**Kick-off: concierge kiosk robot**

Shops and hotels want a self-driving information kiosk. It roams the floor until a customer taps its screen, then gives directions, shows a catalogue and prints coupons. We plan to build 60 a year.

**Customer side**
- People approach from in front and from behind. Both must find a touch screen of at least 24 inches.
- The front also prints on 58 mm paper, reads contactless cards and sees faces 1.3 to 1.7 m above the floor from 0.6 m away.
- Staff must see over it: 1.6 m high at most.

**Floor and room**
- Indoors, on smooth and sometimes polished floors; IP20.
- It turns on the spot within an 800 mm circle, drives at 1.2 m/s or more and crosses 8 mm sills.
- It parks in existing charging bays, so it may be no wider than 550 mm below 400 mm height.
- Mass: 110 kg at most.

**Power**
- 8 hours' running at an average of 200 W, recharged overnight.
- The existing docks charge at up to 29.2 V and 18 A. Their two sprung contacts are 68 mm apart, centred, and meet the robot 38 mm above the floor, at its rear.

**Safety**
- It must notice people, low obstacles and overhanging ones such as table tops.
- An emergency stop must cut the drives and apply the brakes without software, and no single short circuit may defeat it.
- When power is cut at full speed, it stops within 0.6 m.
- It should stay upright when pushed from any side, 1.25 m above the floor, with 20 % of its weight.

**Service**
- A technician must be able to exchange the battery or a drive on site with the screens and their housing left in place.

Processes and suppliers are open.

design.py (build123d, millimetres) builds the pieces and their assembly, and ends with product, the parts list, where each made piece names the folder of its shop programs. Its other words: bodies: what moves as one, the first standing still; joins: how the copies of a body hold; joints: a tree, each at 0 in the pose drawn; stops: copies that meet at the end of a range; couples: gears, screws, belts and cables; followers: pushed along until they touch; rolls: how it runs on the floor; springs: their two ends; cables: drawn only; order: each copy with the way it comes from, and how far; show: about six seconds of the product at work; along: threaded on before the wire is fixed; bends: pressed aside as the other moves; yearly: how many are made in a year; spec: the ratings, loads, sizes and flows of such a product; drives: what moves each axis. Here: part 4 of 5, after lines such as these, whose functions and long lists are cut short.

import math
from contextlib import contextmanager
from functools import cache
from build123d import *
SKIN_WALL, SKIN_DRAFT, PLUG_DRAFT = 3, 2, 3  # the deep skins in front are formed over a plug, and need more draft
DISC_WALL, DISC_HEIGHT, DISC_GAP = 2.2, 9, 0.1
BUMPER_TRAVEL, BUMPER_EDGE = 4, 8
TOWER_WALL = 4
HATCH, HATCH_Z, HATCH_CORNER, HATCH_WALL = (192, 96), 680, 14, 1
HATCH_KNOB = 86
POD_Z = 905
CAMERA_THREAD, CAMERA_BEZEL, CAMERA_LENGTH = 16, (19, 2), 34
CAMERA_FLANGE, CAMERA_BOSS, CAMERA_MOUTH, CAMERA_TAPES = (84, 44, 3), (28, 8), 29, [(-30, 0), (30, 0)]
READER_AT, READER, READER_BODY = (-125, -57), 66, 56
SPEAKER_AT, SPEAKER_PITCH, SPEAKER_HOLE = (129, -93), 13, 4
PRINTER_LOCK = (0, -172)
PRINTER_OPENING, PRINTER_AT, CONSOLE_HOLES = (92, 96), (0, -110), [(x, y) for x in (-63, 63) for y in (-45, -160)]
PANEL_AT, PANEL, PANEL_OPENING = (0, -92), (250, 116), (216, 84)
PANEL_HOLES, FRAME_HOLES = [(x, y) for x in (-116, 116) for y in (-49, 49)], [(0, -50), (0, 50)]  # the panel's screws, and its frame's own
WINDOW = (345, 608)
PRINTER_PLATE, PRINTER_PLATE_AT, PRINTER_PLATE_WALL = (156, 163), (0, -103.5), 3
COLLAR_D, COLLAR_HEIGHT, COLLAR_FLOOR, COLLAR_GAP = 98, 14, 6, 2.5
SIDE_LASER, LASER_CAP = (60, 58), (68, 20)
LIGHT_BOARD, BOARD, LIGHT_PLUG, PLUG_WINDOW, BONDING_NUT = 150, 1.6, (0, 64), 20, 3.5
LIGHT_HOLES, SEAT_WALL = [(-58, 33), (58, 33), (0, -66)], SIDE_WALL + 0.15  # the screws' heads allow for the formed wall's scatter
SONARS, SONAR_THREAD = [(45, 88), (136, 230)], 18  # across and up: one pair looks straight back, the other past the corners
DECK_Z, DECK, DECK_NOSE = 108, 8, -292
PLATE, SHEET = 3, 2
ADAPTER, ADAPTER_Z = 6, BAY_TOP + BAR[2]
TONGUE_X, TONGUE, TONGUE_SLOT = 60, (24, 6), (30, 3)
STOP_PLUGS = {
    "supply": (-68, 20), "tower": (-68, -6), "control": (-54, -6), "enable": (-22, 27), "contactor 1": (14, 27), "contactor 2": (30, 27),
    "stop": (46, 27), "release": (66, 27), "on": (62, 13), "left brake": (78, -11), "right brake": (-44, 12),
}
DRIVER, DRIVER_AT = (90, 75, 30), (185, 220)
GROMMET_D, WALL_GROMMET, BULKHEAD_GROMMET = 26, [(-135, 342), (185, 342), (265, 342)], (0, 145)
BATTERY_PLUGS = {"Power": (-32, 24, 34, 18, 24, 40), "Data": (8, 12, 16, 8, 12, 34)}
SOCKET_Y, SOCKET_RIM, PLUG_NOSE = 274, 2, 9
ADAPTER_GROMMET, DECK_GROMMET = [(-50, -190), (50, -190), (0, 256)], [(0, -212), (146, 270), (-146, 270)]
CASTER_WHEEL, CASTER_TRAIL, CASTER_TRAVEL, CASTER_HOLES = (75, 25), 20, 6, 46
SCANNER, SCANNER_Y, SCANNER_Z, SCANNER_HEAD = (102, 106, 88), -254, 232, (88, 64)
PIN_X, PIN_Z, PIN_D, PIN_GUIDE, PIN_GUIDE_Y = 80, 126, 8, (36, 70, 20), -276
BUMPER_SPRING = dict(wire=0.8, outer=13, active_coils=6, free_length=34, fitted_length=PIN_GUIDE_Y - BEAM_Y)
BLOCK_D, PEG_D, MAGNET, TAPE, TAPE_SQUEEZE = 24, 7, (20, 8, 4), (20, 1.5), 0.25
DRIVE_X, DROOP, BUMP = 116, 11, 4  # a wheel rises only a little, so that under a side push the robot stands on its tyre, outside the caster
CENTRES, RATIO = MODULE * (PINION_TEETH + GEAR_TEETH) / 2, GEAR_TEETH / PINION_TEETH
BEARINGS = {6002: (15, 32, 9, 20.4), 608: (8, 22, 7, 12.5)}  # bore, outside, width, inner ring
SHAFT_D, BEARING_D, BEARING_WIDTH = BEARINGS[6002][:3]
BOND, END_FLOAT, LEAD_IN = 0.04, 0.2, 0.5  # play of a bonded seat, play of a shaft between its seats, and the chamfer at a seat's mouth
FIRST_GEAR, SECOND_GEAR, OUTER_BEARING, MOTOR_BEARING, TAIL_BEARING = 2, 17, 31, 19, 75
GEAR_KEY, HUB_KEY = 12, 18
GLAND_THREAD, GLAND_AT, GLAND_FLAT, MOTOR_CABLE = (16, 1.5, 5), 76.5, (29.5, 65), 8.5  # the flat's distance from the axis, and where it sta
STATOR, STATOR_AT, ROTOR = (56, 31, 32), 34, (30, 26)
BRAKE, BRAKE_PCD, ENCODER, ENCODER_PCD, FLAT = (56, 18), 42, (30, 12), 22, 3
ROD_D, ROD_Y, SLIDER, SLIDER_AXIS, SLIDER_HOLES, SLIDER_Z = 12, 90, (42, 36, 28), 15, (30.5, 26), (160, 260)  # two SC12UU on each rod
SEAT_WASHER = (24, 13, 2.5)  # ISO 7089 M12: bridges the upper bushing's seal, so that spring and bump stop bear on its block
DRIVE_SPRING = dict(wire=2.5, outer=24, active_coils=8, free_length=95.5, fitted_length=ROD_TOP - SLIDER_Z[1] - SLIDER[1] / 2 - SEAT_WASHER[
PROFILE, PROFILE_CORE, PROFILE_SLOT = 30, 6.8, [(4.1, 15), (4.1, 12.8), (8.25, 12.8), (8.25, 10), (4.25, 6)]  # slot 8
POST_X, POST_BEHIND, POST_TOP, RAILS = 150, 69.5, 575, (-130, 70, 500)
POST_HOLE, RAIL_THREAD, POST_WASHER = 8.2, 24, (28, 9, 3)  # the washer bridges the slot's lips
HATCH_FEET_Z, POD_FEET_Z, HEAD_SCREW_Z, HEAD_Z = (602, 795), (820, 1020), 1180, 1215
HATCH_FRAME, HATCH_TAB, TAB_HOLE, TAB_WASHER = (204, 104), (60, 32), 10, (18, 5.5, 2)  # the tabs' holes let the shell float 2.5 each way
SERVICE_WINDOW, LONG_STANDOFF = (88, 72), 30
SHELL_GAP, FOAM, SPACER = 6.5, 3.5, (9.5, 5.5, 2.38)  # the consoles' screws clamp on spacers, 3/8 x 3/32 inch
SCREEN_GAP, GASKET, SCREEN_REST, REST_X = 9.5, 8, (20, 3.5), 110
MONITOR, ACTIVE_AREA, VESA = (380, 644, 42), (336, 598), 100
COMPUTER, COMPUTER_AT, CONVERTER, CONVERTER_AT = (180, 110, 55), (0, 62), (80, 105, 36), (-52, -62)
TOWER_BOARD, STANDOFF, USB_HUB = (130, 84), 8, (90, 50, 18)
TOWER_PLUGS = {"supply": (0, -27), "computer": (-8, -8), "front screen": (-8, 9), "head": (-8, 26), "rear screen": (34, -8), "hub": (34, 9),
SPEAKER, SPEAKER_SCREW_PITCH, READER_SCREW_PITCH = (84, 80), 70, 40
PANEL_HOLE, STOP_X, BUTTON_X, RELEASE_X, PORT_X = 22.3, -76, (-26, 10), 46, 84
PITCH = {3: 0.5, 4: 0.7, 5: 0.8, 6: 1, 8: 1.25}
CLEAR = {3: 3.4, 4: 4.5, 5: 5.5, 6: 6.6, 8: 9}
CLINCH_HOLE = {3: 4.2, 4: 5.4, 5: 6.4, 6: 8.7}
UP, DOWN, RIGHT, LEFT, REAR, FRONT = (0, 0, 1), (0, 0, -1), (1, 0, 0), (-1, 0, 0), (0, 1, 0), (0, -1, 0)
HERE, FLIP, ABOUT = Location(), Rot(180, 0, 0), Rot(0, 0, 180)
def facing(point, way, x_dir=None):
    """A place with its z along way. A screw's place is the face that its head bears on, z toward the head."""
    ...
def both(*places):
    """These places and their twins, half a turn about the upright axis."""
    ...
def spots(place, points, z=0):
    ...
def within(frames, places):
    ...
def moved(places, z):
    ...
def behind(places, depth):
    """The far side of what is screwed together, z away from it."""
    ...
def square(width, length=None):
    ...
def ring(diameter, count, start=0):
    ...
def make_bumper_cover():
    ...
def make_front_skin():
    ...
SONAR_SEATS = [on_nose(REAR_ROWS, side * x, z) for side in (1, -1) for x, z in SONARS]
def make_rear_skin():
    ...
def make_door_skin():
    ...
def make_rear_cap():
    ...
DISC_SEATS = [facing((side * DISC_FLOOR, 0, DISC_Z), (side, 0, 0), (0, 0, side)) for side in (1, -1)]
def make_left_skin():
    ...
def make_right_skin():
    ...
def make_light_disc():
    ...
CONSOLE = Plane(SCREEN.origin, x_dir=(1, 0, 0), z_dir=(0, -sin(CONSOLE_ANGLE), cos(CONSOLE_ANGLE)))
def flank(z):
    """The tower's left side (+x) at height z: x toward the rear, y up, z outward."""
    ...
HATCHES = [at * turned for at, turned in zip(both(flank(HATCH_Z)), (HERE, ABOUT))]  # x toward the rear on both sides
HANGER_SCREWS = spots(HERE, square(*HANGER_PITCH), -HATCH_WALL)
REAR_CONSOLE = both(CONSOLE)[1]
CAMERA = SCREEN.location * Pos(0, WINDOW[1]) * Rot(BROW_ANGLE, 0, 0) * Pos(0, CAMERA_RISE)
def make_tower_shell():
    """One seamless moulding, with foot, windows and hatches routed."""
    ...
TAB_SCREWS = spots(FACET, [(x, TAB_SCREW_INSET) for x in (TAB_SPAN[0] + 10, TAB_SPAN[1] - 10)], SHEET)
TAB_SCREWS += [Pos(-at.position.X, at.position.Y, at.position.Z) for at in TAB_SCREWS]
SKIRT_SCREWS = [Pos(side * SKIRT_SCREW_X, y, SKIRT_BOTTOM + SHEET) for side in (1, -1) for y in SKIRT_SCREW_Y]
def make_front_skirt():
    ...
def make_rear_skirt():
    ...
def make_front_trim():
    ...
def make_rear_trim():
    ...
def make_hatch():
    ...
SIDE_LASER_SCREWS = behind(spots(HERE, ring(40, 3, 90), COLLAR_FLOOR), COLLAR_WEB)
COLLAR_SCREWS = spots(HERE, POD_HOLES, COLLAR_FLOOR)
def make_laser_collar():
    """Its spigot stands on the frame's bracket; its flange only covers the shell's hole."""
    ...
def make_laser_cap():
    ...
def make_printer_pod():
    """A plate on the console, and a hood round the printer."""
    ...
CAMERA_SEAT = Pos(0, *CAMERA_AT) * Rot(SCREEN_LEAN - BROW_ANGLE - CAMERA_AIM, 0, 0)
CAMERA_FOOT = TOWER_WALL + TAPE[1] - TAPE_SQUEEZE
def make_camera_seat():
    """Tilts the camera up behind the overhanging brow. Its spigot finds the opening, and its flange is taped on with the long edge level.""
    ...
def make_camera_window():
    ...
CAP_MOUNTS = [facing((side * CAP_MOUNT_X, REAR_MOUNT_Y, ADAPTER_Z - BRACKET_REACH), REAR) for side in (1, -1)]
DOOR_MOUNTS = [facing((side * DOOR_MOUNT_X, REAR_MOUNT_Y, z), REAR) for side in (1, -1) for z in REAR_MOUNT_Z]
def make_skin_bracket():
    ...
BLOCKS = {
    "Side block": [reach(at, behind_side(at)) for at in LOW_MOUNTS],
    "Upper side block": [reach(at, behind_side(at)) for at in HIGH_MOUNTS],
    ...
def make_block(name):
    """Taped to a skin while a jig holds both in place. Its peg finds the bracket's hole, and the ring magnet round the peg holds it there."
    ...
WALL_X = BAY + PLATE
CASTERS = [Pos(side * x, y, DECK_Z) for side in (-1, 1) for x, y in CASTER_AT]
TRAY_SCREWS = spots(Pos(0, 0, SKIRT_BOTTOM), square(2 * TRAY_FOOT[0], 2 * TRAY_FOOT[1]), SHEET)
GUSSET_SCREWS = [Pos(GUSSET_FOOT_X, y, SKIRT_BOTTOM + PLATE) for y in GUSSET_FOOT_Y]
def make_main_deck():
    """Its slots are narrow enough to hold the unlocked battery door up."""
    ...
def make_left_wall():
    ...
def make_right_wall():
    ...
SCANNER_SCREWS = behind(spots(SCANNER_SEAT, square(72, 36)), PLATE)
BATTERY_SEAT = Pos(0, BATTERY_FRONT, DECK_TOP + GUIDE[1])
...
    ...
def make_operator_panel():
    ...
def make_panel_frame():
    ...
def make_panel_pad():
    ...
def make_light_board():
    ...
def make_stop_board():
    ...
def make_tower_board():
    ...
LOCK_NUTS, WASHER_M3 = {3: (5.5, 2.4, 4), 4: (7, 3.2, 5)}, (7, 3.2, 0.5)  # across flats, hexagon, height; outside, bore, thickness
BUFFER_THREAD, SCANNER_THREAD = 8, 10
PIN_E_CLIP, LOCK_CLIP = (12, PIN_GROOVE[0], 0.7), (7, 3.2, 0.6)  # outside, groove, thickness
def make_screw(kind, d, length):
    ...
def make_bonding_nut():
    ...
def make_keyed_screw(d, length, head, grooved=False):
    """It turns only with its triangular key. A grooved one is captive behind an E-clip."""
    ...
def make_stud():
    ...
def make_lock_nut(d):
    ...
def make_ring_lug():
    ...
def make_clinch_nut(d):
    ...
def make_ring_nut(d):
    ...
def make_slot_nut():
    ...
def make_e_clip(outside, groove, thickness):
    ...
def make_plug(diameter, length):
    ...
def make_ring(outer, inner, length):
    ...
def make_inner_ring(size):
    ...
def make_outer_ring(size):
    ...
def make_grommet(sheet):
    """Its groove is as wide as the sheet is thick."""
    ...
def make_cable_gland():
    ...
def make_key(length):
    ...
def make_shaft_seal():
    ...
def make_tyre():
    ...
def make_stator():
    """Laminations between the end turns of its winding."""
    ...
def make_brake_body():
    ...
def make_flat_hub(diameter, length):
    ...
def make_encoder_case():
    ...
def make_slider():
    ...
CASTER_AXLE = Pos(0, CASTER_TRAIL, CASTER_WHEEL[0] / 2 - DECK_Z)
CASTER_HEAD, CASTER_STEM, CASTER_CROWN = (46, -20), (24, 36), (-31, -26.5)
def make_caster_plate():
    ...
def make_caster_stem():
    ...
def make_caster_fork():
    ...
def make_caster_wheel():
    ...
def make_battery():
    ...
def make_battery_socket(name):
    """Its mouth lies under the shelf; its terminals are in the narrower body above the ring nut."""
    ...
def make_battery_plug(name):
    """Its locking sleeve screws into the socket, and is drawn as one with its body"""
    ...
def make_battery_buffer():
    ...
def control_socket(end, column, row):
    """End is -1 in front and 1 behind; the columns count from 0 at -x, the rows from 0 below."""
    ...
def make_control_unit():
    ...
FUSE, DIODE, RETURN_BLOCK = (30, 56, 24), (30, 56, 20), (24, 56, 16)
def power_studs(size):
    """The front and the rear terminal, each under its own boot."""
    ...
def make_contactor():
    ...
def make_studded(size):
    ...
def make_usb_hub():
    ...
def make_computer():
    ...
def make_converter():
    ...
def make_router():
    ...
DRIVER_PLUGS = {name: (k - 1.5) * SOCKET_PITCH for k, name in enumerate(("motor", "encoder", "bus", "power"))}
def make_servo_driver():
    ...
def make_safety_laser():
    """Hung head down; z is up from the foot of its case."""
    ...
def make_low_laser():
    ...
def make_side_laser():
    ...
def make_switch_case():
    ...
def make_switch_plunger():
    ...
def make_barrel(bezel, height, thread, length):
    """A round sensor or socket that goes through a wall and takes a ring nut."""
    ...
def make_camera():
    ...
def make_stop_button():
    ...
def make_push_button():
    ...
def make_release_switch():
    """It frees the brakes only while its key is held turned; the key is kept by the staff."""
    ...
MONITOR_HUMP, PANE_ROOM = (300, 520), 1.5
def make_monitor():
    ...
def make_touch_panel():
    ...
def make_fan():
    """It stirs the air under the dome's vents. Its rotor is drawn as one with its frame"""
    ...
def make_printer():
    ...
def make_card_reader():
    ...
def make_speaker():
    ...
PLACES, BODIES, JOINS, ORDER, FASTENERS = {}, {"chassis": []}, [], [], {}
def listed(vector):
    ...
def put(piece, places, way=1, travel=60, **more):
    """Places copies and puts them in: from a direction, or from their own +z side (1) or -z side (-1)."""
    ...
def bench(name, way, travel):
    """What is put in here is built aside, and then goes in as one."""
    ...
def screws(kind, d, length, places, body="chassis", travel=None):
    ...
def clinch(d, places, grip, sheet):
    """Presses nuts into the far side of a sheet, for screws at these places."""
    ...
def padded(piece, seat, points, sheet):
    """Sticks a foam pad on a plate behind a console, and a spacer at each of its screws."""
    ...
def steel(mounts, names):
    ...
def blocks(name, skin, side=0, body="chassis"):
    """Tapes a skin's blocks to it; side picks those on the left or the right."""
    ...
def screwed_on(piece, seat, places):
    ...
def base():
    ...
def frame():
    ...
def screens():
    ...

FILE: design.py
def ladder(turned, heights):
    middle = turned * LADDER
    for k, side in enumerate((1, -1)):
        out = Plane(middle).x_dir * side
        put("Post", [middle * Pos(side * POST_X, POST_FOOT) * Rot(-90, 0, 0)], out)
        put("Slot nut", within([turned * (HERE, ABOUT)[k]], slots(*heights)[k::2]), Plane(middle).y_dir, 850)
        if side == 1:
            put("Rail", [middle * Pos(0, s) * Rot(0, 90, 0) for s in RAILS], -1)
        joints = [facing((middle * Pos(side * POST_SIDE, s)).position, out) for s in RAILS]
        put("Post washer", joints, travel=15)
        screws("Button", 8, 50, moved(joints, POST_WASHER[2]))


def through_wall(piece, places, wall, thread, washer=False):
    """A barrel from outside, and its ring nut from inside."""
    put(piece, places, travel=50)
    if washer:
        put(f"Rubber washer M{thread}", behind(places, wall - 0.4), travel=40)
    put(f"Ring nut M{thread}", behind(places, wall + 1.6 * washer), travel=40)


def shell():
    """The leads of what is fitted here are clipped inside the shell, and plugged in through the hatches once it is on."""
    console, panel = CONSOLE.location, REAR_CONSOLE * Pos(PANEL_AT)
    moulding = put("Tower shell", [HERE])
    for side, at in zip(("left", "right"), HATCHES):
        with bench(f"{side} hatch frame", -Plane(at).z_dir, 100):
            clinch(4, spots(at, [(HATCH_KNOB, 0)]), TOWER_WALL + SHEET, put("Hatch frame", [at]))
    hangers = within(HATCHES, HANGER_SCREWS)
    screws("Countersunk", 3, 12, hangers)
    washers = behind(hangers, TOWER_WALL - HATCH_WALL + SHEET)
    put("Washer M3", washers, travel=15)
    put("Lock nut M3", moved(washers, WASHER_M3[2]), travel=15)
    tapes = put("Tape pad", spots(CAMERA, CAMERA_TAPES, -CAMERA_FOOT), -1, 20, join="glue", to=moulding)
    with bench("camera", -Plane(CAMERA).z_dir, 40):
        seat = put("Camera seat", [CAMERA])
        through_wall("Camera", [CAMERA * CAMERA_SEAT], CAMERA_BOSS[1], CAMERA_THREAD)
        put("Camera window", [CAMERA], join="glue", to=seat)
    JOINS.extend([seat[0], tape, "glue"] for tape in tapes)
    with bench("console plate", -CONSOLE.z_dir, 300):
        sheet = put("Console plate", [console])
        clinch(4, spots(console, CONSOLE_HOLES), SHELL_GAP + SHEET, sheet)
        clinch(5, spots(console, [PRINTER_LOCK]), SHELL_GAP + SHEET, sheet)
        put("Speaker", spots(console, [SPEAKER_AT], -SHELL_GAP - SHEET), -1)
        screws("Button", 3, 8, within([console], SPEAKER_SCREWS))
        padded("Console pad", console, [*CONSOLE_HOLES, PRINTER_LOCK], sheet)
    screws("Countersunk", 4, 12, spots(console, CONSOLE_HOLES))
    put("Card reader", spots(console, [READER_AT]))
    screws("Button", 3, 6, within([console], READER_SCREWS))
    put("Printer", [console * PRINTER_SEAT], FRONT, 130)
    screws("Button", 3, 8, within([console * PRINTER_SEAT], PRINTER_SCREWS))
    put("Printer pod", [console], FRONT, 130)
    put("Printer lock", spots(console, [PRINTER_LOCK], PRINTER_PLATE_WALL))
    with bench("panel frame", -Plane(panel).z_dir, 300):
        sheet = put("Panel frame", moved([panel], -SHELL_GAP))
        clinch(4, spots(panel, PANEL_HOLES + FRAME_HOLES), SHELL_GAP + SHEET, sheet)
        padded("Panel pad", panel, PANEL_HOLES + FRAME_HOLES, sheet)
    screws("Countersunk", 4, 12, spots(panel, FRAME_HOLES))


def operator_panel():
    """Its leads come up from the base, with a loop to draw it out by; the computer's sockets lie behind its opening."""
    panel = REAR_CONSOLE * Pos(PANEL_AT)
    with bench("operator panel", Plane(panel).z_dir, 80):
        put("Operator panel", [panel])
        for piece, xs in (("Stop button", [STOP_X]), ("Push button", BUTTON_X), ("Release switch", [RELEASE_X]), ("Service port", [PORT_X])):
            through_wall(piece, spots(panel, [(x, 0) for x in xs], SHEET), SHEET, 22)
    screws("Button", 4, 16, spots(panel, PANEL_HOLES, SHEET))


def tower():
    for end, fixing, length in (("Front", SKIRT_SCREWS, 8), ("Rear", TAB_SCREWS, 6)):
        skirt = put(f"{end} skirt", [HERE], travel=240)
        screws("Button", 4, length, fixing)
        put(f"{end} trim", [HERE], travel=200, join="glue", to=skirt)
    with bench("tray", UP, 260):
        put("Tray", [HERE])
        screwed_on("Computer", COMPUTER_SEAT, COMPUTER_SCREWS)
        screwed_on("Converter", CONVERTER_SEAT, CONVERTER_SCREWS)
    screws("Button", 4, 8, TRAY_SCREWS)
    with bench("frame", UP, 260):
        frame()
    screws("Button", 6, 10, both(*GUSSET_SCREWS), travel=160)
    screens()
    with bench("shell", UP, 950):
        shell()
    tabs = within(both(flank(HATCH_Z)), TAB_SEATS)
    put("Tab washer", tabs, travel=30)
    screws("Button", 5, 10, moved(tabs, TAB_WASHER[2]), travel=30)
    operator_panel()
    for k, (side, at) in enumerate(zip(("left", "right"), both(flank(POD_Z))), 1):
        with bench(f"{side} side laser", Plane(at).z_dir, 60):
            collar = put("Laser collar", [at])
            put("Laser pad", moved([at], COLLAR_GAP - FOAM), -1, join="glue", to=collar)
            laser = put("Side laser", moved([at], COLLAR_FLOOR))
            screws("Button", 3, 12, within([at], SIDE_LASER_SCREWS))
            put("Laser cap", moved([at], COLLAR_FLOOR + SIDE_LASER[1]), join="glue", to=laser)
        screws("Countersunk", 3, 20, within([at], COLLAR_SCREWS))
        hatch = HATCHES[k - 1]
        magnet = put("Hatch magnet", spots(hatch, [(-HATCH_KNOB, 0)], -TOWER_WALL), join="glue", to=[f"Hatch frame-{k}"])
        with bench(f"{side} hatch", Plane(hatch).z_dir, 60):  # its captive lock draws it out of the rebate
            put("Hatch", [hatch], join="magnet", to=magnet)
            put("Hatch lock", spots(hatch, [(HATCH_KNOB, 0)]))
            put("Lock clip", spots(hatch, [(HATCH_KNOB, 0)], -HATCH_WALL - 0.7), -Plane(hatch).x_dir, 15)


def skins():
    put("Battery", [BATTERY_SEAT], REAR, 480, join="rests", to=["Battery guide-1"])
    JOINS.append(["Battery-1", "Battery guide-2", "rests"])
    for name, at in BATTERY_SOCKETS.items():
        put(f"{name} plug", moved([at], SOCKET_RIM), travel=PLUG_NOSE + 5)
    steel(CAP_MOUNTS, put("Bay cover", [HERE], REAR))
    screws("Button", 4, 8, COVER_SCREWS)
    with bench("battery door", REAR, 80):
        door = put("Battery door", [HERE])
        put("Battery buffer", DOOR_BUFFERS)
        screws("Button", 6, 8, behind(DOOR_BUFFERS, SHEET))
    ORDER[-1] = {"put": ["@battery door"], "path": [[0, 0, TONGUE[1] + 1], [0, 80, 0]]}
    put("Door lock", [LATCH])
    steel(DOOR_MOUNTS, door)
    with bench("rear skin", REAR, 140):
        blocks("Rear block", put("Rear skin", [ABOUT]))
        through_wall("Sonar", within([ABOUT], SONAR_SEATS), SKIN_WALL, SONAR_THREAD, True)
    with bench("door skin", REAR, 80):
        blocks("Door block", put("Door skin", [ABOUT]))
    with bench("rear cap", REAR, 260):
        blocks("Cap block", put("Rear cap", [ABOUT]))
    with bench("front skin", FRONT, 160):
        skin = put("Front skin", [HERE])
        blocks("Lower front block", skin)
        blocks("Upper front block", skin)
    with bench("bumper cover", FRONT, 160):
        skin = put("Bumper cover", [HERE], body="bumper")
        blocks("Bumper block", skin, body="bumper")
        blocks("Nose block", skin, body="bumper")
    for name, side, seat in zip(("Left skin", "Right skin"), (1, -1), DISC_SEATS):
        with bench(name.lower(), (side, 0, 0), 80):
            skin = put(name, [HERE])
            blocks("Side block", skin, side)
            blocks("Upper side block", skin, side)
            put("Light board", [seat])
            with bench(f"{name.lower()}'s disc", (side, 0, 0), 40):
                cover = put("Light disc", moved([seat], DISC_GAP))
                tapes = put("Tape pad", spots(seat, LIGHT_HOLES, BOARD + BONDING_NUT), -1, 20, join="glue", to=cover)
                put("Bonding nut", spots(seat, LIGHT_HOLES, BOARD), -1, 20, join="glue", to=tapes)
            screws("Button", 3, 8, behind(spots(seat, LIGHT_HOLES), SEAT_WALL))


base()
tower()
skins()

if __name__ == "__main__":
    assembly = Compound(children=[
        PLACES["Main deck"][0] * make_main_deck(),  # Main deck-1
        *[at * make_contact_holder() for at in PLACES["Contact holder"]],  # Contact holder
        *[at * make_charge_contact() for at in PLACES["Charge contact"]],  # Charge contact
        *[at * make_skin_bracket() for at in PLACES["Skin bracket"]],  # Skin bracket
        *[at * make_battery_guide() for at in PLACES["Battery guide"]],  # Battery guide
        *[at * make_pin_guide() for at in PLACES["Pin guide"]],  # Pin guide
        PLACES["Bumper beam"][0] * make_bumper_beam(),  # Bumper beam-1
        *[at * make_bumper_pin() for at in PLACES["Bumper pin"]],  # Bumper pin
        *[at * make_bumper_spring() for at in PLACES["Bumper spring"]],  # Bumper spring
        PLACES["Bulkhead"][0] * make_bulkhead(),  # Bulkhead-1
        PLACES["Slot floor"][0] * make_slot_floor(),  # Slot floor-1
        PLACES["Left wall"][0] * make_left_wall(),  # Left wall-1
        *[at * make_slot_baffle() for at in PLACES["Slot baffle"]],  # Slot baffle
        PLACES["Right wall"][0] * make_right_wall(),  # Right wall-1
        *[at * make_load_bar() for at in PLACES["Load bar"]],  # Load bar
        PLACES["Adapter plate"][0] * make_adapter_plate(),  # Adapter plate-1
        PLACES["Shelf"][0] * make_shelf(),  # Shelf-1
        PLACES["Stop board"][0] * make_stop_board(),  # Stop board-1
        *[at * make_carrier_plate() for at in PLACES["Carrier plate"]],  # Carrier plate
        *[at * make_countershaft() for at in PLACES["Countershaft"]],  # Countershaft
        *[at * make_gear_wheel() for at in PLACES["Gear wheel"]],  # Gear wheel
        *[at * make_spacer_ring() for at in PLACES["Spacer ring"]],  # Spacer ring
        *[at * make_axle() for at in PLACES["Axle"]],  # Axle
        *[at * make_gear_case() for at in PLACES["Gear case"]],  # Gear case
        *[at * make_shaft_sleeve() for at in PLACES["Shaft sleeve"]],  # Shaft sleeve
        *[at * make_motor_shaft() for at in PLACES["Motor shaft"]],  # Motor shaft
        *[at * make_motor_housing() for at in PLACES["Motor housing"]],  # Motor housing
        *[at * make_wheel_hub() for at in PLACES["Wheel hub"]],  # Wheel hub
        *[at * make_guide_rod() for at in PLACES["Guide rod"]],  # Guide rod
        *[at * make_droop_stop() for at in PLACES["Droop stop"]],  # Droop stop
        *[at * make_droop_buffer() for at in PLACES["Droop buffer"]],  # Droop buffer
        *[at * make_bump_stop() for at in PLACES["Bump stop"]],  # Bump stop
        *[at * make_drive_spring() for at in PLACES["Drive spring"]],  # Drive spring
        *[at * make_rod_head() for at in PLACES["Rod head"]],  # Rod head
        PLACES["Front skirt"][0] * make_front_skirt(),  # Front skirt-1
        PLACES["Front trim"][0] * make_front_trim(),  # Front trim-1
        PLACES["Rear skirt"][0] * make_rear_skirt(),  # Rear skirt-1
        PLACES["Rear trim"][0] * make_rear_trim(),  # Rear trim-1
        PLACES["Tray"][0] * make_tray(),  # Tray-1
        PLACES["Tower board"][0] * make_tower_board(),  # Tower board-1
        *[at * make_post() for at in PLACES["Post"]],  # Post
        *[at * make_rail() for at in PLACES["Rail"]],  # Rail
        *[at * make_foot_gusset() for at in PLACES["Foot gusset"]],  # Foot gusset
        PLACES["Head bracket"][0] * make_head_bracket(),  # Head bracket-1
        *[at * make_screen_gasket() for at in PLACES["Screen gasket"]],  # Screen gasket
        *[at * make_display_bracket() for at in PLACES["Display bracket"]],  # Display bracket
        *[at * make_hatch_bracket() for at in PLACES["Hatch bracket"]],  # Hatch bracket
        *[at * make_hatch_frame() for at in PLACES["Hatch frame"]],  # Hatch frame
        *[at * make_laser_bracket() for at in PLACES["Laser bracket"]],  # Laser bracket
        *[at * make_laser_pad() for at in PLACES["Laser pad"]],  # Laser pad
        PLACES["Tower shell"][0] * make_tower_shell(),  # Tower shell-1
        PLACES["Console plate"][0] * make_console_plate(),  # Console plate-1
        PLACES["Console pad"][0] * make_console_pad(),  # Console pad-1
        PLACES["Printer pod"][0] * make_printer_pod(),  # Printer pod-1
        PLACES["Camera seat"][0] * make_camera_seat(),  # Camera seat-1
        PLACES["Camera window"][0] * make_camera_window(),  # Camera window-1
        PLACES["Operator panel"][0] * make_operator_panel(),  # Operator panel-1
        PLACES["Panel frame"][0] * make_panel_frame(),  # Panel frame-1
        PLACES["Panel pad"][0] * make_panel_pad(),  # Panel pad-1
        *[at * make_laser_collar() for at in PLACES["Laser collar"]],  # Laser collar
        *[at * make_laser_cap() for at in PLACES["Laser cap"]],  # Laser cap
        *[at * make_hatch() for at in PLACES["Hatch"]],  # Hatch
        PLACES["Bay cover"][0] * make_bay_cover(),  # Bay cover-1
        PLACES["Battery door"][0] * make_battery_door(),  # Battery door-1
        PLACES["Rear skin"][0] * make_rear_skin(),  # Rear skin-1
        *[at * make_block("Rear block") for at in PLACES["Rear block"]],  # Rear block
        PLACES["Door skin"][0] * make_door_skin(),  # Door skin-1
        *[at * make_block("Door block") for at in PLACES["Door block"]],  # Door block
        PLACES["Rear cap"][0] * make_rear_cap(),  # Rear cap-1
        *[at * make_block("Cap block") for at in PLACES["Cap block"]],  # Cap block
        PLACES["Front skin"][0] * make_front_skin(),  # Front skin-1
        *[at * make_block("Lower front block") for at in PLACES["Lower front block"]],  # Lower front block
        *[at * make_block("Upper front block") for at in PLACES["Upper front block"]],  # Upper front block
        PLACES["Bumper cover"][0] * make_bumper_cover(),  # Bumper cover-1
        *[at * make_block("Bumper block") for at in PLACES["Bumper block"]],  # Bumper block
        *[at * make_block("Nose block") for at in PLACES["Nose block"]],  # Nose block
        PLACES["Left skin"][0] * make_left_skin(),  # Left skin-1
        *[at * make_block("Side block") for at in PLACES["Side block"]],  # Side block
        *[at * make_block("Upper side block") for at in PLACES["Upper side block"]],  # Upper side block
        *[at * make_light_board() for at in PLACES["Light board"]],  # Light board
        *[at * make_light_disc() for at in PLACES["Light disc"]],  # Light disc
        PLACES["Right skin"][0] * make_right_skin(),  # Right skin-1
        *[at * make_caster_plate() for at in PLACES["Caster plate"]],  # Caster plate
        *[at * make_caster_stem() for at in PLACES["Caster stem"]],  # Caster stem
        *[at * make_caster_fork() for at in PLACES["Caster fork"]],  # Caster fork
        *[at * make_caster_wheel() for at in PLACES["Caster wheel"]],  # Caster wheel
        *[at * make_screw("Button", 6, 10) for at in PLACES["Button screw M6x10"]],  # Button screw M6x10
        PLACES["Low laser"][0] * make_low_laser(),  # Low laser-1
        *[at * make_screw("Button", 4, 16) for at in PLACES["Button screw M4x16"]],  # Button screw M4x16
        *[at * make_screw("Countersunk", 4, 12) for at in PLACES["Countersunk screw M4x12"]],  # Countersunk screw M4x12
        *[at * make_ring_lug() for at in PLACES["Ring lug"]],  # Ring lug
        *[at * make_screw("Button", 5, 8) for at in PLACES["Button screw M5x8"]],  # Button screw M5x8
        *[at * make_screw("Button", 4, 12) for at in PLACES["Button screw M4x12"]],  # Button screw M4x12
        *[at * make_grommet(8) for at in PLACES["Grommet 8"]],  # Grommet 8
        *[at * make_screw("Button", 4, 8) for at in PLACES["Button screw M4x8"]],  # Button screw M4x8
        *[at * make_stud() for at in PLACES["Stud M4"]],  # Stud M4
        *[at * make_lock_nut(4) for at in PLACES["Lock nut M4"]],  # Lock nut M4
        *[at * make_lock_nut(3) for at in PLACES["Lock nut M3"]],  # Lock nut M3
        *[at * make_ring(*WASHER_M3) for at in PLACES["Washer M3"]],  # Washer M3
        *[at * make_screw("Countersunk", 3, 12) for at in PLACES["Countersunk screw M3x12"]],  # Countersunk screw M3x12
        *[at * make_screw("Cap", 4, 25) for at in PLACES["Cap screw M4x25"]],  # Cap screw M4x25
        *[at * make_switch_case() for at in PLACES["Bumper switch"]],  # Bumper switch
        *[at * make_switch_plunger() for at in PLACES["Switch plunger"]],  # Switch plunger
        *[at * make_screw("Cap", 3, 25) for at in PLACES["Cap screw M3x25"]],  # Cap screw M3x25
        *[at * make_screw("Button", 5, 10) for at in PLACES["Button screw M5x10"]],  # Button screw M5x10
        *[at * make_e_clip(*PIN_E_CLIP) for at in PLACES["E-clip"]],  # E-clip
        *[at * make_clinch_nut(5) for at in PLACES["Clinch nut M5"]],  # Clinch nut M5
        *[at * make_clinch_nut(4) for at in PLACES["Clinch nut M4"]],  # Clinch nut M4
        PLACES["Safety laser"][0] * make_safety_laser(),  # Safety laser-1
        *[at * make_battery_buffer() for at in PLACES["Battery buffer"]],  # Battery buffer
        *[at * make_grommet(3) for at in PLACES["Grommet 3"]],  # Grommet 3
        *[at * make_clinch_nut(6) for at in PLACES["Clinch nut M6"]],  # Clinch nut M6
        *[at * make_screw("Button", 5, 12) for at in PLACES["Button screw M5x12"]],  # Button screw M5x12
        *[at * make_screw("Countersunk", 6, 20) for at in PLACES["Countersunk screw M6x20"]],  # Countersunk screw M6x20
        *[at * make_grommet(6) for at in PLACES["Grommet 6"]],  # Grommet 6
        *[at * make_screw("Cap", 8, 16) for at in PLACES["Cap screw M8x16"]],  # Cap screw M8x16
        *[at * make_grommet(2) for at in PLACES["Grommet 2"]],  # Grommet 2
        *[at * make_ring(CLINCH_HOLE[3], 3, STANDOFF) for at in PLACES["Standoff"]],  # Standoff
        *[at * make_ring(CLINCH_HOLE[3], 3, LONG_STANDOFF) for at in PLACES["Long standoff"]],  # Long standoff
        *[at * make_screw("Button", 3, 6) for at in PLACES["Button screw M3x6"]],  # Button screw M3x6
        PLACES["Control unit"][0] * make_control_unit(),  # Control unit-1
        *[at * make_contactor() for at in PLACES["Contactor"]],  # Contactor
        PLACES["Charge diode"][0] * make_studded(DIODE),  # Charge diode-1
        PLACES["Main fuse"][0] * make_studded(FUSE),  # Main fuse-1
        PLACES["Return block"][0] * make_studded(RETURN_BLOCK),  # Return block-1
        *[at * make_plug(5, 16) for at in PLACES["Dowel"]],  # Dowel
        *[at * make_inner_ring(6002) for at in PLACES["Bearing 6002 inner ring"]],  # Bearing 6002 inner ring
        *[at * make_outer_ring(6002) for at in PLACES["Bearing 6002 outer ring"]],  # Bearing 6002 outer ring
        *[at * make_key(GEAR_KEY) for at in PLACES["Gear key"]],  # Gear key
        *[at * make_screw("Cap", 5, 20) for at in PLACES["Cap screw M5x20"]],  # Cap screw M5x20
        *[at * make_shaft_seal() for at in PLACES["Shaft seal"]],  # Shaft seal
        *[at * make_ring(ROTOR[0], SHAFT_D + BOND, ROTOR[1]) for at in PLACES["Motor rotor"]],  # Motor rotor
        *[at * make_inner_ring(608) for at in PLACES["Bearing 608 inner ring"]],  # Bearing 608 inner ring
        *[at * make_outer_ring(608) for at in PLACES["Bearing 608 outer ring"]],  # Bearing 608 outer ring
        *[at * make_stator() for at in PLACES["Motor stator"]],  # Motor stator
        *[at * make_cable_gland() for at in PLACES["Cable gland"]],  # Cable gland
        *[at * make_screw("Cap", 4, 12) for at in PLACES["Cap screw M4x12"]],  # Cap screw M4x12
        *[at * make_brake_body() for at in PLACES["Brake"]],  # Brake
        *[at * make_flat_hub(16, 9) for at in PLACES["Brake hub"]],  # Brake hub
        *[at * make_encoder_case() for at in PLACES["Encoder"]],  # Encoder
        *[at * make_flat_hub(14, 8) for at in PLACES["Encoder wheel"]],  # Encoder wheel
        *[at * make_screw("Button", 3, 16) for at in PLACES["Button screw M3x16"]],  # Button screw M3x16
        *[at * make_slider() for at in PLACES["Linear bushing"]],  # Linear bushing
        *[at * make_screw("Cap", 5, 16) for at in PLACES["Cap screw M5x16"]],  # Cap screw M5x16
        *[at * make_key(HUB_KEY) for at in PLACES["Hub key"]],  # Hub key
        *[at * make_tyre() for at in PLACES["Tyre"]],  # Tyre
        *[at * make_ring(22, CLEAR[6], 2) for at in PLACES["Hub washer"]],  # Hub washer
        *[at * make_ring(12, 6.4, 0.5) for at in PLACES["Spring washer"]],  # Spring washer
        *[at * make_screw("Cap", 6, 16) for at in PLACES["Cap screw M6x16"]],  # Cap screw M6x16
        *[at * make_ring(*SEAT_WASHER) for at in PLACES["Washer M12"]],  # Washer M12
        *[at * make_screw("Countersunk", 6, 16) for at in PLACES["Countersunk screw M6x16"]],  # Countersunk screw M6x16
        *[at * make_screw("Cap", 6, 20) for at in PLACES["Cap screw M6x20"]],  # Cap screw M6x20
        *[at * make_ring(10, 5.3, 1) for at in PLACES["Washer M5"]],  # Washer M5
        *[at * make_servo_driver() for at in PLACES["Servo driver"]],  # Servo driver
        *[at * make_screw("Button", 4, 6) for at in PLACES["Button screw M4x6"]],  # Button screw M4x6
        PLACES["Computer"][0] * make_computer(),  # Computer-1
        PLACES["Converter"][0] * make_converter(),  # Converter-1
        *[at * make_slot_nut() for at in PLACES["Slot nut"]],  # Slot nut
        *[at * make_ring(*POST_WASHER) for at in PLACES["Post washer"]],  # Post washer
        *[at * make_screw("Button", 8, 50) for at in PLACES["Button screw M8x50"]],  # Button screw M8x50
        PLACES["Router"][0] * make_router(),  # Router-1
        PLACES["Fan"][0] * make_fan(),  # Fan-1
        *[at * make_screw("Button", 4, 30) for at in PLACES["Button screw M4x30"]],  # Button screw M4x30
        *[at * make_monitor() for at in PLACES["Monitor"]],  # Monitor
        *[at * make_touch_panel() for at in PLACES["Touch panel"]],  # Touch panel
        *[at * make_plug(*SCREEN_REST) for at in PLACES["Screen rest"]],  # Screen rest
        PLACES["USB hub"][0] * make_usb_hub(),  # USB hub-1
        *[at * make_ring(*TAB_WASHER) for at in PLACES["Tab washer"]],  # Tab washer
        *[at * make_screw("Button", 4, 10) for at in PLACES["Button screw M4x10"]],  # Button screw M4x10
        *[at * make_clinch_nut(3) for at in PLACES["Clinch nut M3"]],  # Clinch nut M3
        *[at * make_ring(*SPACER) for at in PLACES["Spacer"]],  # Spacer
        PLACES["Camera"][0] * make_camera(),  # Camera-1
        PLACES["Ring nut M16"][0] * make_ring_nut(16),  # Ring nut M16-1
        PLACES["Ring nut M12"][0] * make_ring_nut(12),  # Ring nut M12-1
        PLACES["Ring nut M24"][0] * make_ring_nut(24),  # Ring nut M24-1
        PLACES["Speaker"][0] * make_speaker(),  # Speaker-1
        *[at * make_screw("Button", 3, 8) for at in PLACES["Button screw M3x8"]],  # Button screw M3x8
        PLACES["Card reader"][0] * make_card_reader(),  # Card reader-1
        PLACES["Printer"][0] * make_printer(),  # Printer-1
        PLACES["Printer lock"][0] * make_keyed_screw(5, 16, 9),  # Printer lock-1
        PLACES["Stop button"][0] * make_stop_button(),  # Stop button-1
        *[at * make_ring_nut(22) for at in PLACES["Ring nut M22"]],  # Ring nut M22
        *[at * make_push_button() for at in PLACES["Push button"]],  # Push button
        PLACES["Release switch"][0] * make_release_switch(),  # Release switch-1
        PLACES["Service port"][0] * make_barrel(27, 4, 22, 30),  # Service port-1
        *[at * make_screw("Countersunk", 3, 10) for at in PLACES["Countersunk screw M3x10"]],  # Countersunk screw M3x10
        *[at * make_side_laser() for at in PLACES["Side laser"]],  # Side laser
        *[at * make_screw("Button", 3, 12) for at in PLACES["Button screw M3x12"]],  # Button screw M3x12
        *[at * make_screw("Countersunk", 3, 20) for at in PLACES["Countersunk screw M3x20"]],  # Countersunk screw M3x20
        *[at * make_plug(8, TOWER_WALL - HATCH_WALL) for at in PLACES["Hatch magnet"]],  # Hatch magnet
        *[at * make_e_clip(*LOCK_CLIP) for at in PLACES["Lock clip"]],  # Lock clip
        *[at * make_keyed_screw(4, 10, 11, grooved=True) for at in PLACES["Hatch lock"]],  # Hatch lock
        PLACES["Battery"][0] * make_battery(),  # Battery-1
        PLACES["Power socket"][0] * make_battery_socket("Power"),  # Power socket-1
        PLACES["Data socket"][0] * make_battery_socket("Data"),  # Data socket-1
        PLACES["Power plug"][0] * make_battery_plug("Power"),  # Power plug-1
        PLACES["Data plug"][0] * make_battery_plug("Data"),  # Data plug-1
        *[at * make_screw("Button", 6, 8) for at in PLACES["Button screw M6x8"]],  # Button screw M6x8
        PLACES["Door lock"][0] * make_keyed_screw(6, 10, 16),  # Door lock-1
        *[at * make_plug(*TAPE) for at in PLACES["Tape pad"]],  # Tape pad
        *[at * make_ring(*MAGNET) for at in PLACES["Ring magnet"]],  # Ring magnet
        *[at * make_barrel(SONAR_THREAD + 5, 2, SONAR_THREAD, 30) for at in PLACES["Sonar"]],  # Sonar
        *[at * make_ring(24, 18, 2) for at in PLACES["Rubber washer M18"]],  # Rubber washer M18
        *[at * make_ring_nut(18) for at in PLACES["Ring nut M18"]],  # Ring nut M18
        *[at * make_bonding_nut() for at in PLACES["Bonding nut"]],  # Bonding nut
    ])

CREAM, BLUE, ORANGE, BLACK = "#f1e6cf", "#1d1f78", "#f7890f", "#151515"
ALUMINIUM, BENDING_ALLOY, STEEL_SHEET, SHAFT_STEEL = "aluminium 6061-T6", "aluminium 5052-H32", "steel DC01", "alloy steel 42CrMo4"
MADE = [
    ("PA6", f"{CREAM} paint", ["Tower shell"]),
    ("ABS", f"{CREAM} plastic", ["Bumper cover", "Front skin", "Rear skin", "Left skin", "Right skin"]),
    ("ABS V0", f"{CREAM} plastic", ["Door skin"]),
    ("ABS", f"{ORANGE} plastic", ["Rear cap", "Front trim", "Rear trim"]),
    ("PC", f"{BLUE} plastic", ["Light disc"]),
    ("PA12", f"{ORANGE} paint", ["Printer pod"]),
    ("PA12", "grey plastic", list(BLOCKS)),
    (BENDING_ALLOY, f"{BLUE} paint", ["Front skirt", "Rear skirt"]),
    (BENDING_ALLOY, f"{BLACK} paint", ["Main deck", "Left wall", "Right wall", "Bulkhead", "Slot floor", "Slot baffle", "Operator panel"]),
    (BENDING_ALLOY, "aluminium", ["Shelf", "Adapter plate", "Foot gusset", "Head bracket", "Tray"]),
    (ALUMINIUM, "aluminium", ["Load bar", "Carrier plate", "Gear case", "Motor housing", "Wheel hub"]),
    (ALUMINIUM, "chrome", ["Laser collar", "Laser cap"]),
    ("aluminium 6063-T6", "aluminium", ["Post", "Rail", "Rod head", "Droop stop", "Bump stop"]),
    (STEEL_SHEET, f"{CREAM} paint", ["Hatch"]),
    (STEEL_SHEET, "zinc steel", ["Skin bracket", "Bay cover", "Hatch frame", "Hatch bracket", "Laser bracket", "Display bracket", "Console plate", "Panel frame"]),
    ("structural steel S355", "zinc steel", ["Battery door", "Bumper beam"]),
    (SHAFT_STEEL, "steel", ["Axle", "Countershaft", "Motor shaft", "Gear wheel", "Spacer ring", "Shaft sleeve"]),
    ("stainless steel 303", "stainless steel", ["Bumper pin"]),
    ("hardened shaft steel", "steel", ["Guide rod"]),
    ("spring steel", "blackened steel", ["Drive spring", "Bumper spring"]),
    ("copper", "nickel", ["Charge contact"]),
    ("acetal (POM)", "black plastic", ["Battery guide", "Pin guide", "Contact holder"]),
    ("rubber EPDM", "black rubber", ["Droop buffer"]),
    ("foam", "black foam", ["Laser pad", "Screen gasket", "Console pad", "Panel pad"]),
    ("FR4", "green", ["Light board", "Stop board", "Tower board"]),
    ("PA12", "black plastic", ["Camera seat"]),
    ("acrylic", "clear", ["Camera window"]),
]


def thread(at, d, start, end, male=False, pitch=None):
    return {"male": male, "d": d, "pitch": pitch or PITCH[d], "from": listed((at * Pos(0, 0, -start)).position), "to": listed((at * Pos(0, 0, -end)).position)}


def tapped(places, d, start, end):
    return [thread(at, d, start, end) for at in places]


def barrel_thread(d, length):
    return [thread(HERE, d, 0, length, True, 1)]


def bought(name, material, finish, grams, threads=None):
    return {"bought": name, "material": material, "finish": finish, "grams": grams} | ({"threads": threads} if threads else {})


def connector(name, rating, grams):
    """The socket and the plug for one of the battery's leads."""
    _, outside, _, mouth, _, _ = BATTERY_PLUGS[name]
    threads = [*barrel_thread(outside, PLUG_NOSE), thread(HERE, mouth, -SOCKET_RIM, PLUG_NOSE + 1 - SOCKET_RIM, pitch=1)]
    return {
        f"{name} socket": bought(f"keyed panel socket M{outside}, {rating}", "PA6", "black plastic", grams, threads),
        f"{name} plug": bought(f"keyed screw-locking plug, {rating}", "PA6", "black plastic", grams, barrel_thread(mouth, PLUG_NOSE)),
    }


CASTER = "spring-loaded swivel castor 75 mm, conductive rubber tread, ball race, 60 kg, preload 180 N, 30 N/mm"
BRAKE_UNIT, ENCODER_UNIT = "spring-applied brake 24 V 6 W, 0.35 N m, with M8 socket", "quadrature encoder 512 lines, 5 V, with M8 socket"
MOTOR_KIT = "frameless brushless motor 24 V 150 W, 0.45 N m rated, 1.1 N m peak, with Hall sensors"
LIMIT_SWITCH, SCREEN_UNIT = "plunger limit switch, normally closed, 5 mm overtravel", "open-frame touch monitor 27 inch, 12 V 30 W"
BOUGHT = {
    **{f"Bearing {size} {ring} ring": {"bought": f"BEARING {size}"} for size in BEARINGS for ring in ("inner", "outer")},
    "Dowel": {"bought": "ISO2338 5x16"},
    "E-clip": {"bought": "DIN6799 6"},
    "Spring washer": {"bought": "DIN137 M6"},
    "Standoff": {"bought": f"STANDOFF M3x{STANDOFF}"},
    "Long standoff": {"bought": f"STANDOFF M3x{LONG_STANDOFF}"},
    "Hatch magnet": {"bought": "MAGNET 8x3"},
    "Lock clip": {"bought": "DIN6799 3.2"},
    "Stud M4": {"bought": "STUD M4x12"},
    "Lock nut M4": {"bought": "ISO10511 M4"},
    "Lock nut M3": {"bought": "ISO10511 M3"},
    "Washer M12": {"bought": "ISO7089 M12"},
    "Washer M5": {"bought": "ISO7089 M5"},
    "Washer M3": {"bought": "ISO7089 M3"},

    "Tab washer": bought("washer ISO 7094, 5.5 x 18 x 2", "steel", "zinc steel", 4),
    "Post washer": bought("washer ISO 7094, 9 x 28 x 3", "steel", "zinc steel", 13),
    "Ring lug": bought("crimp ring lug M5 for 4 mm2", "copper", "nickel", 2),
    "Screen rest": bought("self-adhesive rubber pad 20 x 3.5", "rubber EPDM", "black rubber", 1),
    "Gear key": bought(f"parallel key DIN 6885 A 5 x 5 x {GEAR_KEY}", "steel C45", "steel", 2),
    "Hub key": bought(f"parallel key DIN 6885 A 5 x 5 x {HUB_KEY}", "steel C45", "steel", 3),
    "Hub washer": bought("washer ISO 7094, 6.6 x 22 x 2", "steel", "zinc steel", 5),
    "Cable gland": bought("cable gland M16 x 1.5, short thread, for 4.5 to 10 mm", "brass", "nickel", 20, [thread(HERE, GLAND_THREAD[0], 0, GLAND_THREAD[2], True, GLAND_THREAD[1])]),
    "Shaft seal": bought("radial shaft seal 20 x 28 x 6", "rubber NBR", "black rubber", 4),
    "Tyre": bought("solid tyre 200 x 50 for a 140 rim, non-marking", "rubber", "dark grey rubber", 950),
    "Motor stator": bought(MOTOR_KIT, "electrical steel", "copper", 330),
    "Motor rotor": bought(MOTOR_KIT, "steel", "nickel", 105),
    "Brake": bought(BRAKE_UNIT, "steel", "blackened steel", 270, tapped(spots(HERE, ENCODER_HOLES, BRAKE[1]), 3, 0, 6)),
    "Brake hub": bought(BRAKE_UNIT, "steel", "steel", 10),
    "Encoder": bought(ENCODER_UNIT, "PC", "black plastic", 12),
    "Encoder wheel": bought(ENCODER_UNIT, "aluminium", "aluminium", 3),
    "Linear bushing": bought("linear ball bushing block SC12UU", "aluminium", "aluminium", 105, tapped(behind(spots(HERE, square(*SLIDER_HOLES)), 0), 5, 0, 12)),
    "Caster plate": bought(CASTER, "steel", "zinc steel", 230),
    "Caster stem": bought(CASTER, "steel", "steel", 70),
    "Caster fork": bought(CASTER, "steel", "zinc steel", 150),
    "Caster wheel": bought(CASTER, "rubber", "dark grey rubber", 130),
    "Battery": bought("lithium iron phosphate battery 25.6 V 72 Ah with protection board, thermistor, on/off input and flying leads", "steel", "dark grey paint", 19000),
    **connector("Power", "two poles, 50 A, touch-proof", 35),
    **connector("Data", "six poles, 2 A", 8),
    "Battery buffer": bought("rubber buffer 25 x 40, M6 female", "rubber NR", "black rubber", 30, tapped([FLIP], 6, 0, BUFFER_THREAD)),
    "Door lock": bought("keyed lock screw M6 x 10", "stainless steel 304", "chrome", 7, [thread(HERE, 6, 0, 10, True)]),
    "Printer lock": bought("keyed lock screw M5 x 16", "stainless steel 304", "chrome", 5, [thread(HERE, 5, 0, 16, True)]),
    "Hatch lock": bought("captive keyed lock screw M4 x 10", "stainless steel 304", "chrome", 3, [thread(HERE, 4, 3, 10, True)]),
    "Control unit": bought("navigation controller with gyroscope, safety inputs and two safety contacts, 24 V 25 W", "aluminium", "blackened steel", 1300, tapped(CONTROL_SCREWS, 4, SHEET, 10)),
    "Contactor": bought("contactor 50 A with mirror contact and terminal boots, coil 24 V 3 W", "PA6", "black plastic", 170, tapped(CONTACTOR_SCREWS, 4, SHEET, 10)),
    "Charge diode": bought("ideal diode module 60 V 30 A, two studs", "aluminium", "black paint", 60, tapped(CONTACTOR_SCREWS, 4, SHEET, 10)),
    "Main fuse": bought("slow fuse 30 A in a covered holder", "PA6", "black plastic", 55, tapped(CONTACTOR_SCREWS, 4, SHEET, 10)),
    "Return block": bought("insulated bus bar 100 A, two studs", "PA6", "black plastic", 50, tapped(CONTACTOR_SCREWS, 4, SHEET, 10)),
    "Servo driver": bought("servo driver 24 V, 10 A rated, 20 A peak, with inrush limiter", "aluminium", "black paint", 280),
    "Safety laser": bought("safety laser scanner 270 degrees, 24 V 8 W", "aluminium", "black paint", 1200, tapped([Pos(0, -SCANNER_Y, -SCANNER_Z) * at for at in SCANNER_SCREWS], 5, PLATE, PLATE + SCANNER_THREAD)),
    "Low laser": bought("laser scanner 24 V 4 W", "PC", "black plastic", 250, tapped(spots(HERE, square(40)), 4, 0, 10)),
    "Side laser": bought("round laser scanner 24 V 3 W", "PC", "black plastic", 170, tapped(behind(spots(HERE, ring(40, 3, 90)), 0), 3, 0, 7)),
    "Bumper switch": bought(LIMIT_SWITCH, "PA6", "black plastic", 20),
    "Switch plunger": bought(LIMIT_SWITCH, "stainless steel 304", "steel", 3),
    "Sonar": bought("ultrasonic sensor M18, 24 V 0.5 W", "PBT-GF30", "black plastic", 18, barrel_thread(SONAR_THREAD, 30)),
    "Camera": bought("USB camera in an M16 barrel, 80 x 52 degrees, 5 V 1 W", "aluminium", "black paint", 20, barrel_thread(CAMERA_THREAD, CAMERA_LENGTH)),
    "Stop button": bought("emergency stop button 22 mm, two normally closed contacts", "PA6", "red plastic", 50, barrel_thread(22, 38)),
    "Push button": bought("push button 22 mm, 24 V, two contact blocks", "stainless steel 304", "stainless steel", 30, barrel_thread(22, 30)),
    "Release switch": bought("key switch 22 mm, spring return, 24 V 3 A, two break and two make contacts", "stainless steel 304", "stainless steel", 55, barrel_thread(22, 38)),
    "Service port": bought("capped network socket 22 mm", "PA6", "black plastic", 18, barrel_thread(22, 30)),
    **{f"Ring nut M{d}": bought(f"ring nut M{d} x 1", "brass", "nickel", 6, [thread(HERE, d, -4, 0, pitch=1)]) for d in (12, CAMERA_THREAD, SONAR_THREAD, 22, 24)},
    "Rubber washer M18": bought("rubber washer 18 x 24 x 2", "rubber EPDM", "black rubber", 1),
    **{f"Grommet {t}": bought(f"rubber grommet for a {GROMMET_D} hole in {t} sheet", "rubber EPDM", "black rubber", 2) for t in (SHEET, PLATE, ADAPTER, DECK)},
    "Spacer": bought("nylon spacer 3/8 x 3/32 inch, bore 5.5", "PA6", "white plastic", 0.2),
    "Bonding nut": bought("bonding nut M3 on a 20 mm base", "stainless steel 304", "stainless steel", 3, tapped([FLIP], 3, 0, BONDING_NUT)),
    "Ring magnet": bought("ring magnet 20 x 8 x 4, N42", "neodymium", "nickel", 8),
    "Tape pad": bought("acrylic foam tape disc 20 x 1.5", "foam", "grey foam", 0.4),
    "Slot nut": bought("slot nut M6 for slot 8", "steel", "zinc steel", 6, tapped([HERE], 6, 0.6, 5.7)),
    "Monitor": bought(SCREEN_UNIT, "steel", "black paint", 4900, tapped(behind(spots(HERE, square(VESA)), MONITOR[2]), 4, 0, 10)),
    "Touch panel": bought(SCREEN_UNIT, "glass", "#dbe6f7 plastic", 600),
    "Computer": bought("fanless computer 12 V 35 W, two display outputs", "aluminium", "blackened steel", 1400, tapped(COMPUTER_SCREWS, 4, SHEET, 10)),
    "Converter": bought("converter 24 V to 12 V, 200 W", "aluminium", "aluminium", 450, tapped(CONVERTER_SCREWS, 4, SHEET, 10)),
    "USB hub": bought("flanged USB hub, four ports, 12 V 10 W", "aluminium", "black paint", 160),
    "Router": bought("4G and Wi-Fi router 12 V 5 W", "aluminium", "dark grey paint", 190, tapped(ROUTER_SCREWS, 4, SHEET, 10)),
    "Fan": bought("fan 60 mm 12 V 2 W", "PBT-GF30", "black plastic", 55),
    "Printer": bought("ticket printer for 58 mm paper, sockets underneath, 12 V 24 W", "ABS", "black plastic", 380, tapped(PRINTER_SCREWS, 3, SHEET, 9)),
    "Card reader": bought("contactless card reader, USB 5 V 1 W", "PC", "black plastic", 35, tapped([Pos(READER_AT).inverse() * at for at in READER_SCREWS], 3, SHEET, 8)),
    "Speaker": bought("loudspeaker 80 mm 5 W with USB amplifier", "steel", "black paint", 210, tapped(spots(HERE, square(SPEAKER_SCREW_PITCH)), 3, 0, 8)),
}


def point(place):
    return listed(place.position)


def joint(name, kind, on, moves, at, axis, **more):
    return {"name": name, "type": kind, "on": on, "moves": moves, "at": point(at), "axis": list(axis), **more}


JOINTS, COUPLES, MOTORS, STOPS, SPRINGS = [], [], [], [], []
for n, (side, at) in enumerate(zip(("left", "right"), DRIVES), 1):
    JOINTS.append(joint(f"{side} suspension", "slide", "chassis", f"{side} drive", at, UP, range=[-DROOP, BUMP]))
    JOINTS += [joint(f"{side} {name}", "hinge", f"{side} drive", f"{side} {name}", at * axis * Pos(0, 0, SECOND_GEAR), RIGHT) for name, axis in (("wheel", HERE), ("countershaft", COUNTER), ("motor", MOTOR))]
    COUPLES.append({"follows": f"{side} countershaft", "drive": f"{side} wheel", "ratio": -RATIO, "between": [f"Countershaft-{n}", f"Gear wheel-{2 * n}"]})
    COUPLES.append({"follows": f"{side} motor", "drive": f"{side} countershaft", "ratio": -RATIO, "between": [f"Motor shaft-{n}", f"Gear wheel-{2 * n - 1}"]})
    MOTORS.append({"joint": f"{side} wheel", "by": [f"Motor stator-{n}", f"Motor rotor-{n}"], "rated": 10, "peak": 25, "speed": 780, "brake": True})
    STOPS.append({"joint": f"{side} suspension", "at": BUMP, "between": [f"Washer M12-{2 * n}", f"Bump stop-{2 * n}"]})
    STOPS.append({"joint": f"{side} suspension", "at": -DROOP, "between": [f"Linear bushing-{4 * n - 2}", f"Droop stop-{2 * n}"]})
for n, at in enumerate(PLACES["Drive spring"], 1):
    SPRINGS.append({"copy": f"Drive spring-{n}", "from": ["chassis", point(at * Pos(0, 0, DRIVE_SPRING["fitted_length"]))], "to": ["left drive" if n < 3 else "right drive", point(at)]})
for n, at in enumerate(CASTERS, 1):
    seated = [f"Caster stem-{n}", f"Caster plate-{n}"]  # pressed together by the caster's own spring
    JOINTS.append(joint(f"caster spring {n}", "slide", "chassis", f"caster stem {n}", at * Pos(0, 0, CASTER_HEAD[1]), UP, range=[0, CASTER_TRAVEL], holds_by=seated))
    STOPS += [{"joint": f"caster spring {n}", "at": end, "between": seated} for end in (0, CASTER_TRAVEL)]
    JOINTS.append(joint(f"caster swivel {n}", "hinge", f"caster stem {n}", f"caster {n}", at * Pos(0, 0, sum(CASTER_CROWN) / 2), UP))
    JOINTS.append(joint(f"caster wheel {n}", "hinge", f"caster {n}", f"caster wheel {n}", at * CASTER_AXLE, RIGHT))
JOINTS.append(joint("bumper", "slide", "chassis", "bumper", Pos(0, PIN_GUIDE_Y, PIN_Z), REAR, range=[0, BUMPER_TRAVEL]))  # struck at a corner, it also rocks 1.2 degrees in its slots
JOINTS += [joint(f"plunger {n}", "slide", "chassis", f"plunger {n}", at, REAR, range=[0, BUMPER_TRAVEL + 1]) for n, at in enumerate(PLACES["Switch plunger"], 1)]
STOPS += [{"joint": "bumper", "at": 0, "between": ["E-clip-1", "Pin guide-1"]}, {"joint": "bumper", "at": BUMPER_TRAVEL, "between": ["Bumper beam-1", "Main deck-1"]}]
SPRINGS += [{"copy": f"Bumper spring-{n}", "from": ["chassis", point(at * Pos(0, 0, BUMPER_SPRING["fitted_length"]))], "to": ["bumper", point(at)]} for n, at in enumerate(PINS, 1)]


def cable(d, colour, *points):
    """A cable along these points, with its corners rounded; a fourth entry names the body that a point is on."""
    bodies, points = [p[3] if len(p) > 3 else "chassis" for p in map(tuple, points)], [Vector(*tuple(p)[:3]) for p in points]
    ways, runs = [(b - a).normalized() for a, b in zip(points, points[1:])], [(b - a).length for a, b in zip(points, points[1:])]
    route = [[bodies[0], listed(points[0]), listed(ways[0])]]
    for k in range(1, len(points) - 1):
        room = min(4 * d, *(runs[j] * (0.9 if j in (0, len(runs) - 1) else 0.48) for j in (k - 1, k)))
        route += [[bodies[k], listed(points[k] + way * reach), listed(way)] for way, reach in ((ways[k - 1], -room), (ways[k], room))]
    return {"d": d, "finish": f"{colour} rubber", "through": [*route, [bodies[-1], listed(points[-1]), listed(ways[-1])]]}


def lead(at, length):
    """The start of a cable: on a socket, and straight out of it."""
    return [at.position, (at * Pos(0, 0, length)).position]


def control_plug(end, column, row, length=48):
    return lead(CONTROL_SEAT * control_socket(end, column, row), length)[::-1]


def stop_plug(name, z):
    """Up from a plug of the stop board to this height."""
    at = (STOP_BOARD_SEAT * Pos(*STOP_PLUGS[name], BOARD + 8)).position
    return [at, (at.X, at.Y, z)]


def lug(seat, size, end, angle):
    """Where a cable leaves a front (0) or rear (1) stud, level and at this angle from +x."""
    return seat * power_studs(size)[end] * Rot(0, 0, angle) * facing((6, 0, -4), RIGHT)


def stud(seat, size, end, angle, length):
    return lead(lug(seat, size, end, angle), length)


def hatch_plug(seat, point, height, aside, rise=14):
    """From a plug behind a hatch, down under the board's edge and in between the posts."""
    (x, y), at, edge = point, seat * Pos(0, 0, BOARD + height), -TOWER_BOARD[1] / 2 - 7
    return [(at * Pos(p)).position for p in ((x, y, 0), (x, y, rise), (x + aside, edge, rise), (x + aside, edge, -40))]


def tower_plug(name, aside=0):
    return hatch_plug(TOWER_BOARD_SEAT, TOWER_PLUGS[name], 8, aside)


def shell_plug(seat, point, height, *way):
    """The end of a lead that is clipped inside the shell: between shell and hatch bracket, and in through the window."""
    return [*((seat * Pos(*p, BOARD + LONG_STANDOFF + 7)).position for p in (*way, point)), (seat * Pos(*point, BOARD + height)).position]


def console_lead(side, k, seat, point, height):
    """From under the console round the front screen's corner to a hatch; k spaces the leads."""
    along = -side * (SERVICE_WINDOW[0] / 2 - 4)
    return [(side * 198, -196, 580 - 6 * k), (side * 214, -140, 622 - 6 * k), *shell_plug(seat, point, height, (along, -30 - 4 * k))]


def printer_plug(k):
    return lead(CONSOLE.location * PRINTER_SEAT * PRINTER_SOCKETS[k] * Pos(0, 0, -2), 56)


def computer_plug(x, rise):
    """From over the computer, round its back and into a socket."""
    start, out = lead(COMPUTER_SEAT * facing((x, COMPUTER[1] / 2 + 8, 30), REAR), 28)
    return [(x, 90, rise), (x, out.Y, rise), out, start]


def screen_plug(screen, x):
    return lead(screen * facing((x, (WINDOW[1] - MONITOR_HUMP[1]) / 2 - 8, -SCREEN_GAP - 30), FRONT), 110)


def down_post(x, *heights):
    """Tied behind a front post."""
    return [(LADDER * Pos(x, s, -PROFILE / 2 - 8)).position for s in heights]


def from_head(dx, dy, x, low=-60):
    return [(HEAD_GROMMET.position.X + dx, dy, HEAD_Z + 13), (HEAD_GROMMET.position.X + dx, dy, HEAD_Z - 120), *down_post(x, 400, low)]


def driver_plug(side, name, length, aside=0):
    return lead(facing((side * (WALL_X + 18), DRIVER_AT[0] + DRIVER_PLUGS[name] + aside, DRIVER_AT[1] + DRIVER[1] / 2 + 8), UP), length)


def through_grommet(side, k, dy, dz, outer=124, inner=80):
    """In through one of a wall's grommets."""
    y, z = WALL_GROMMET[k]
    return [(side * x, y + dy, z + dz) for x in (outer, inner)]


def up_through_deck(side, dx, dy):
    """From under the deck's rear corner, up outside the wall."""
    x, y = DECK_GROMMET[1]
    return [(side * (x + dx), y + dy, z) for z in (90, WALL_GROMMET[2][1] - 30)]
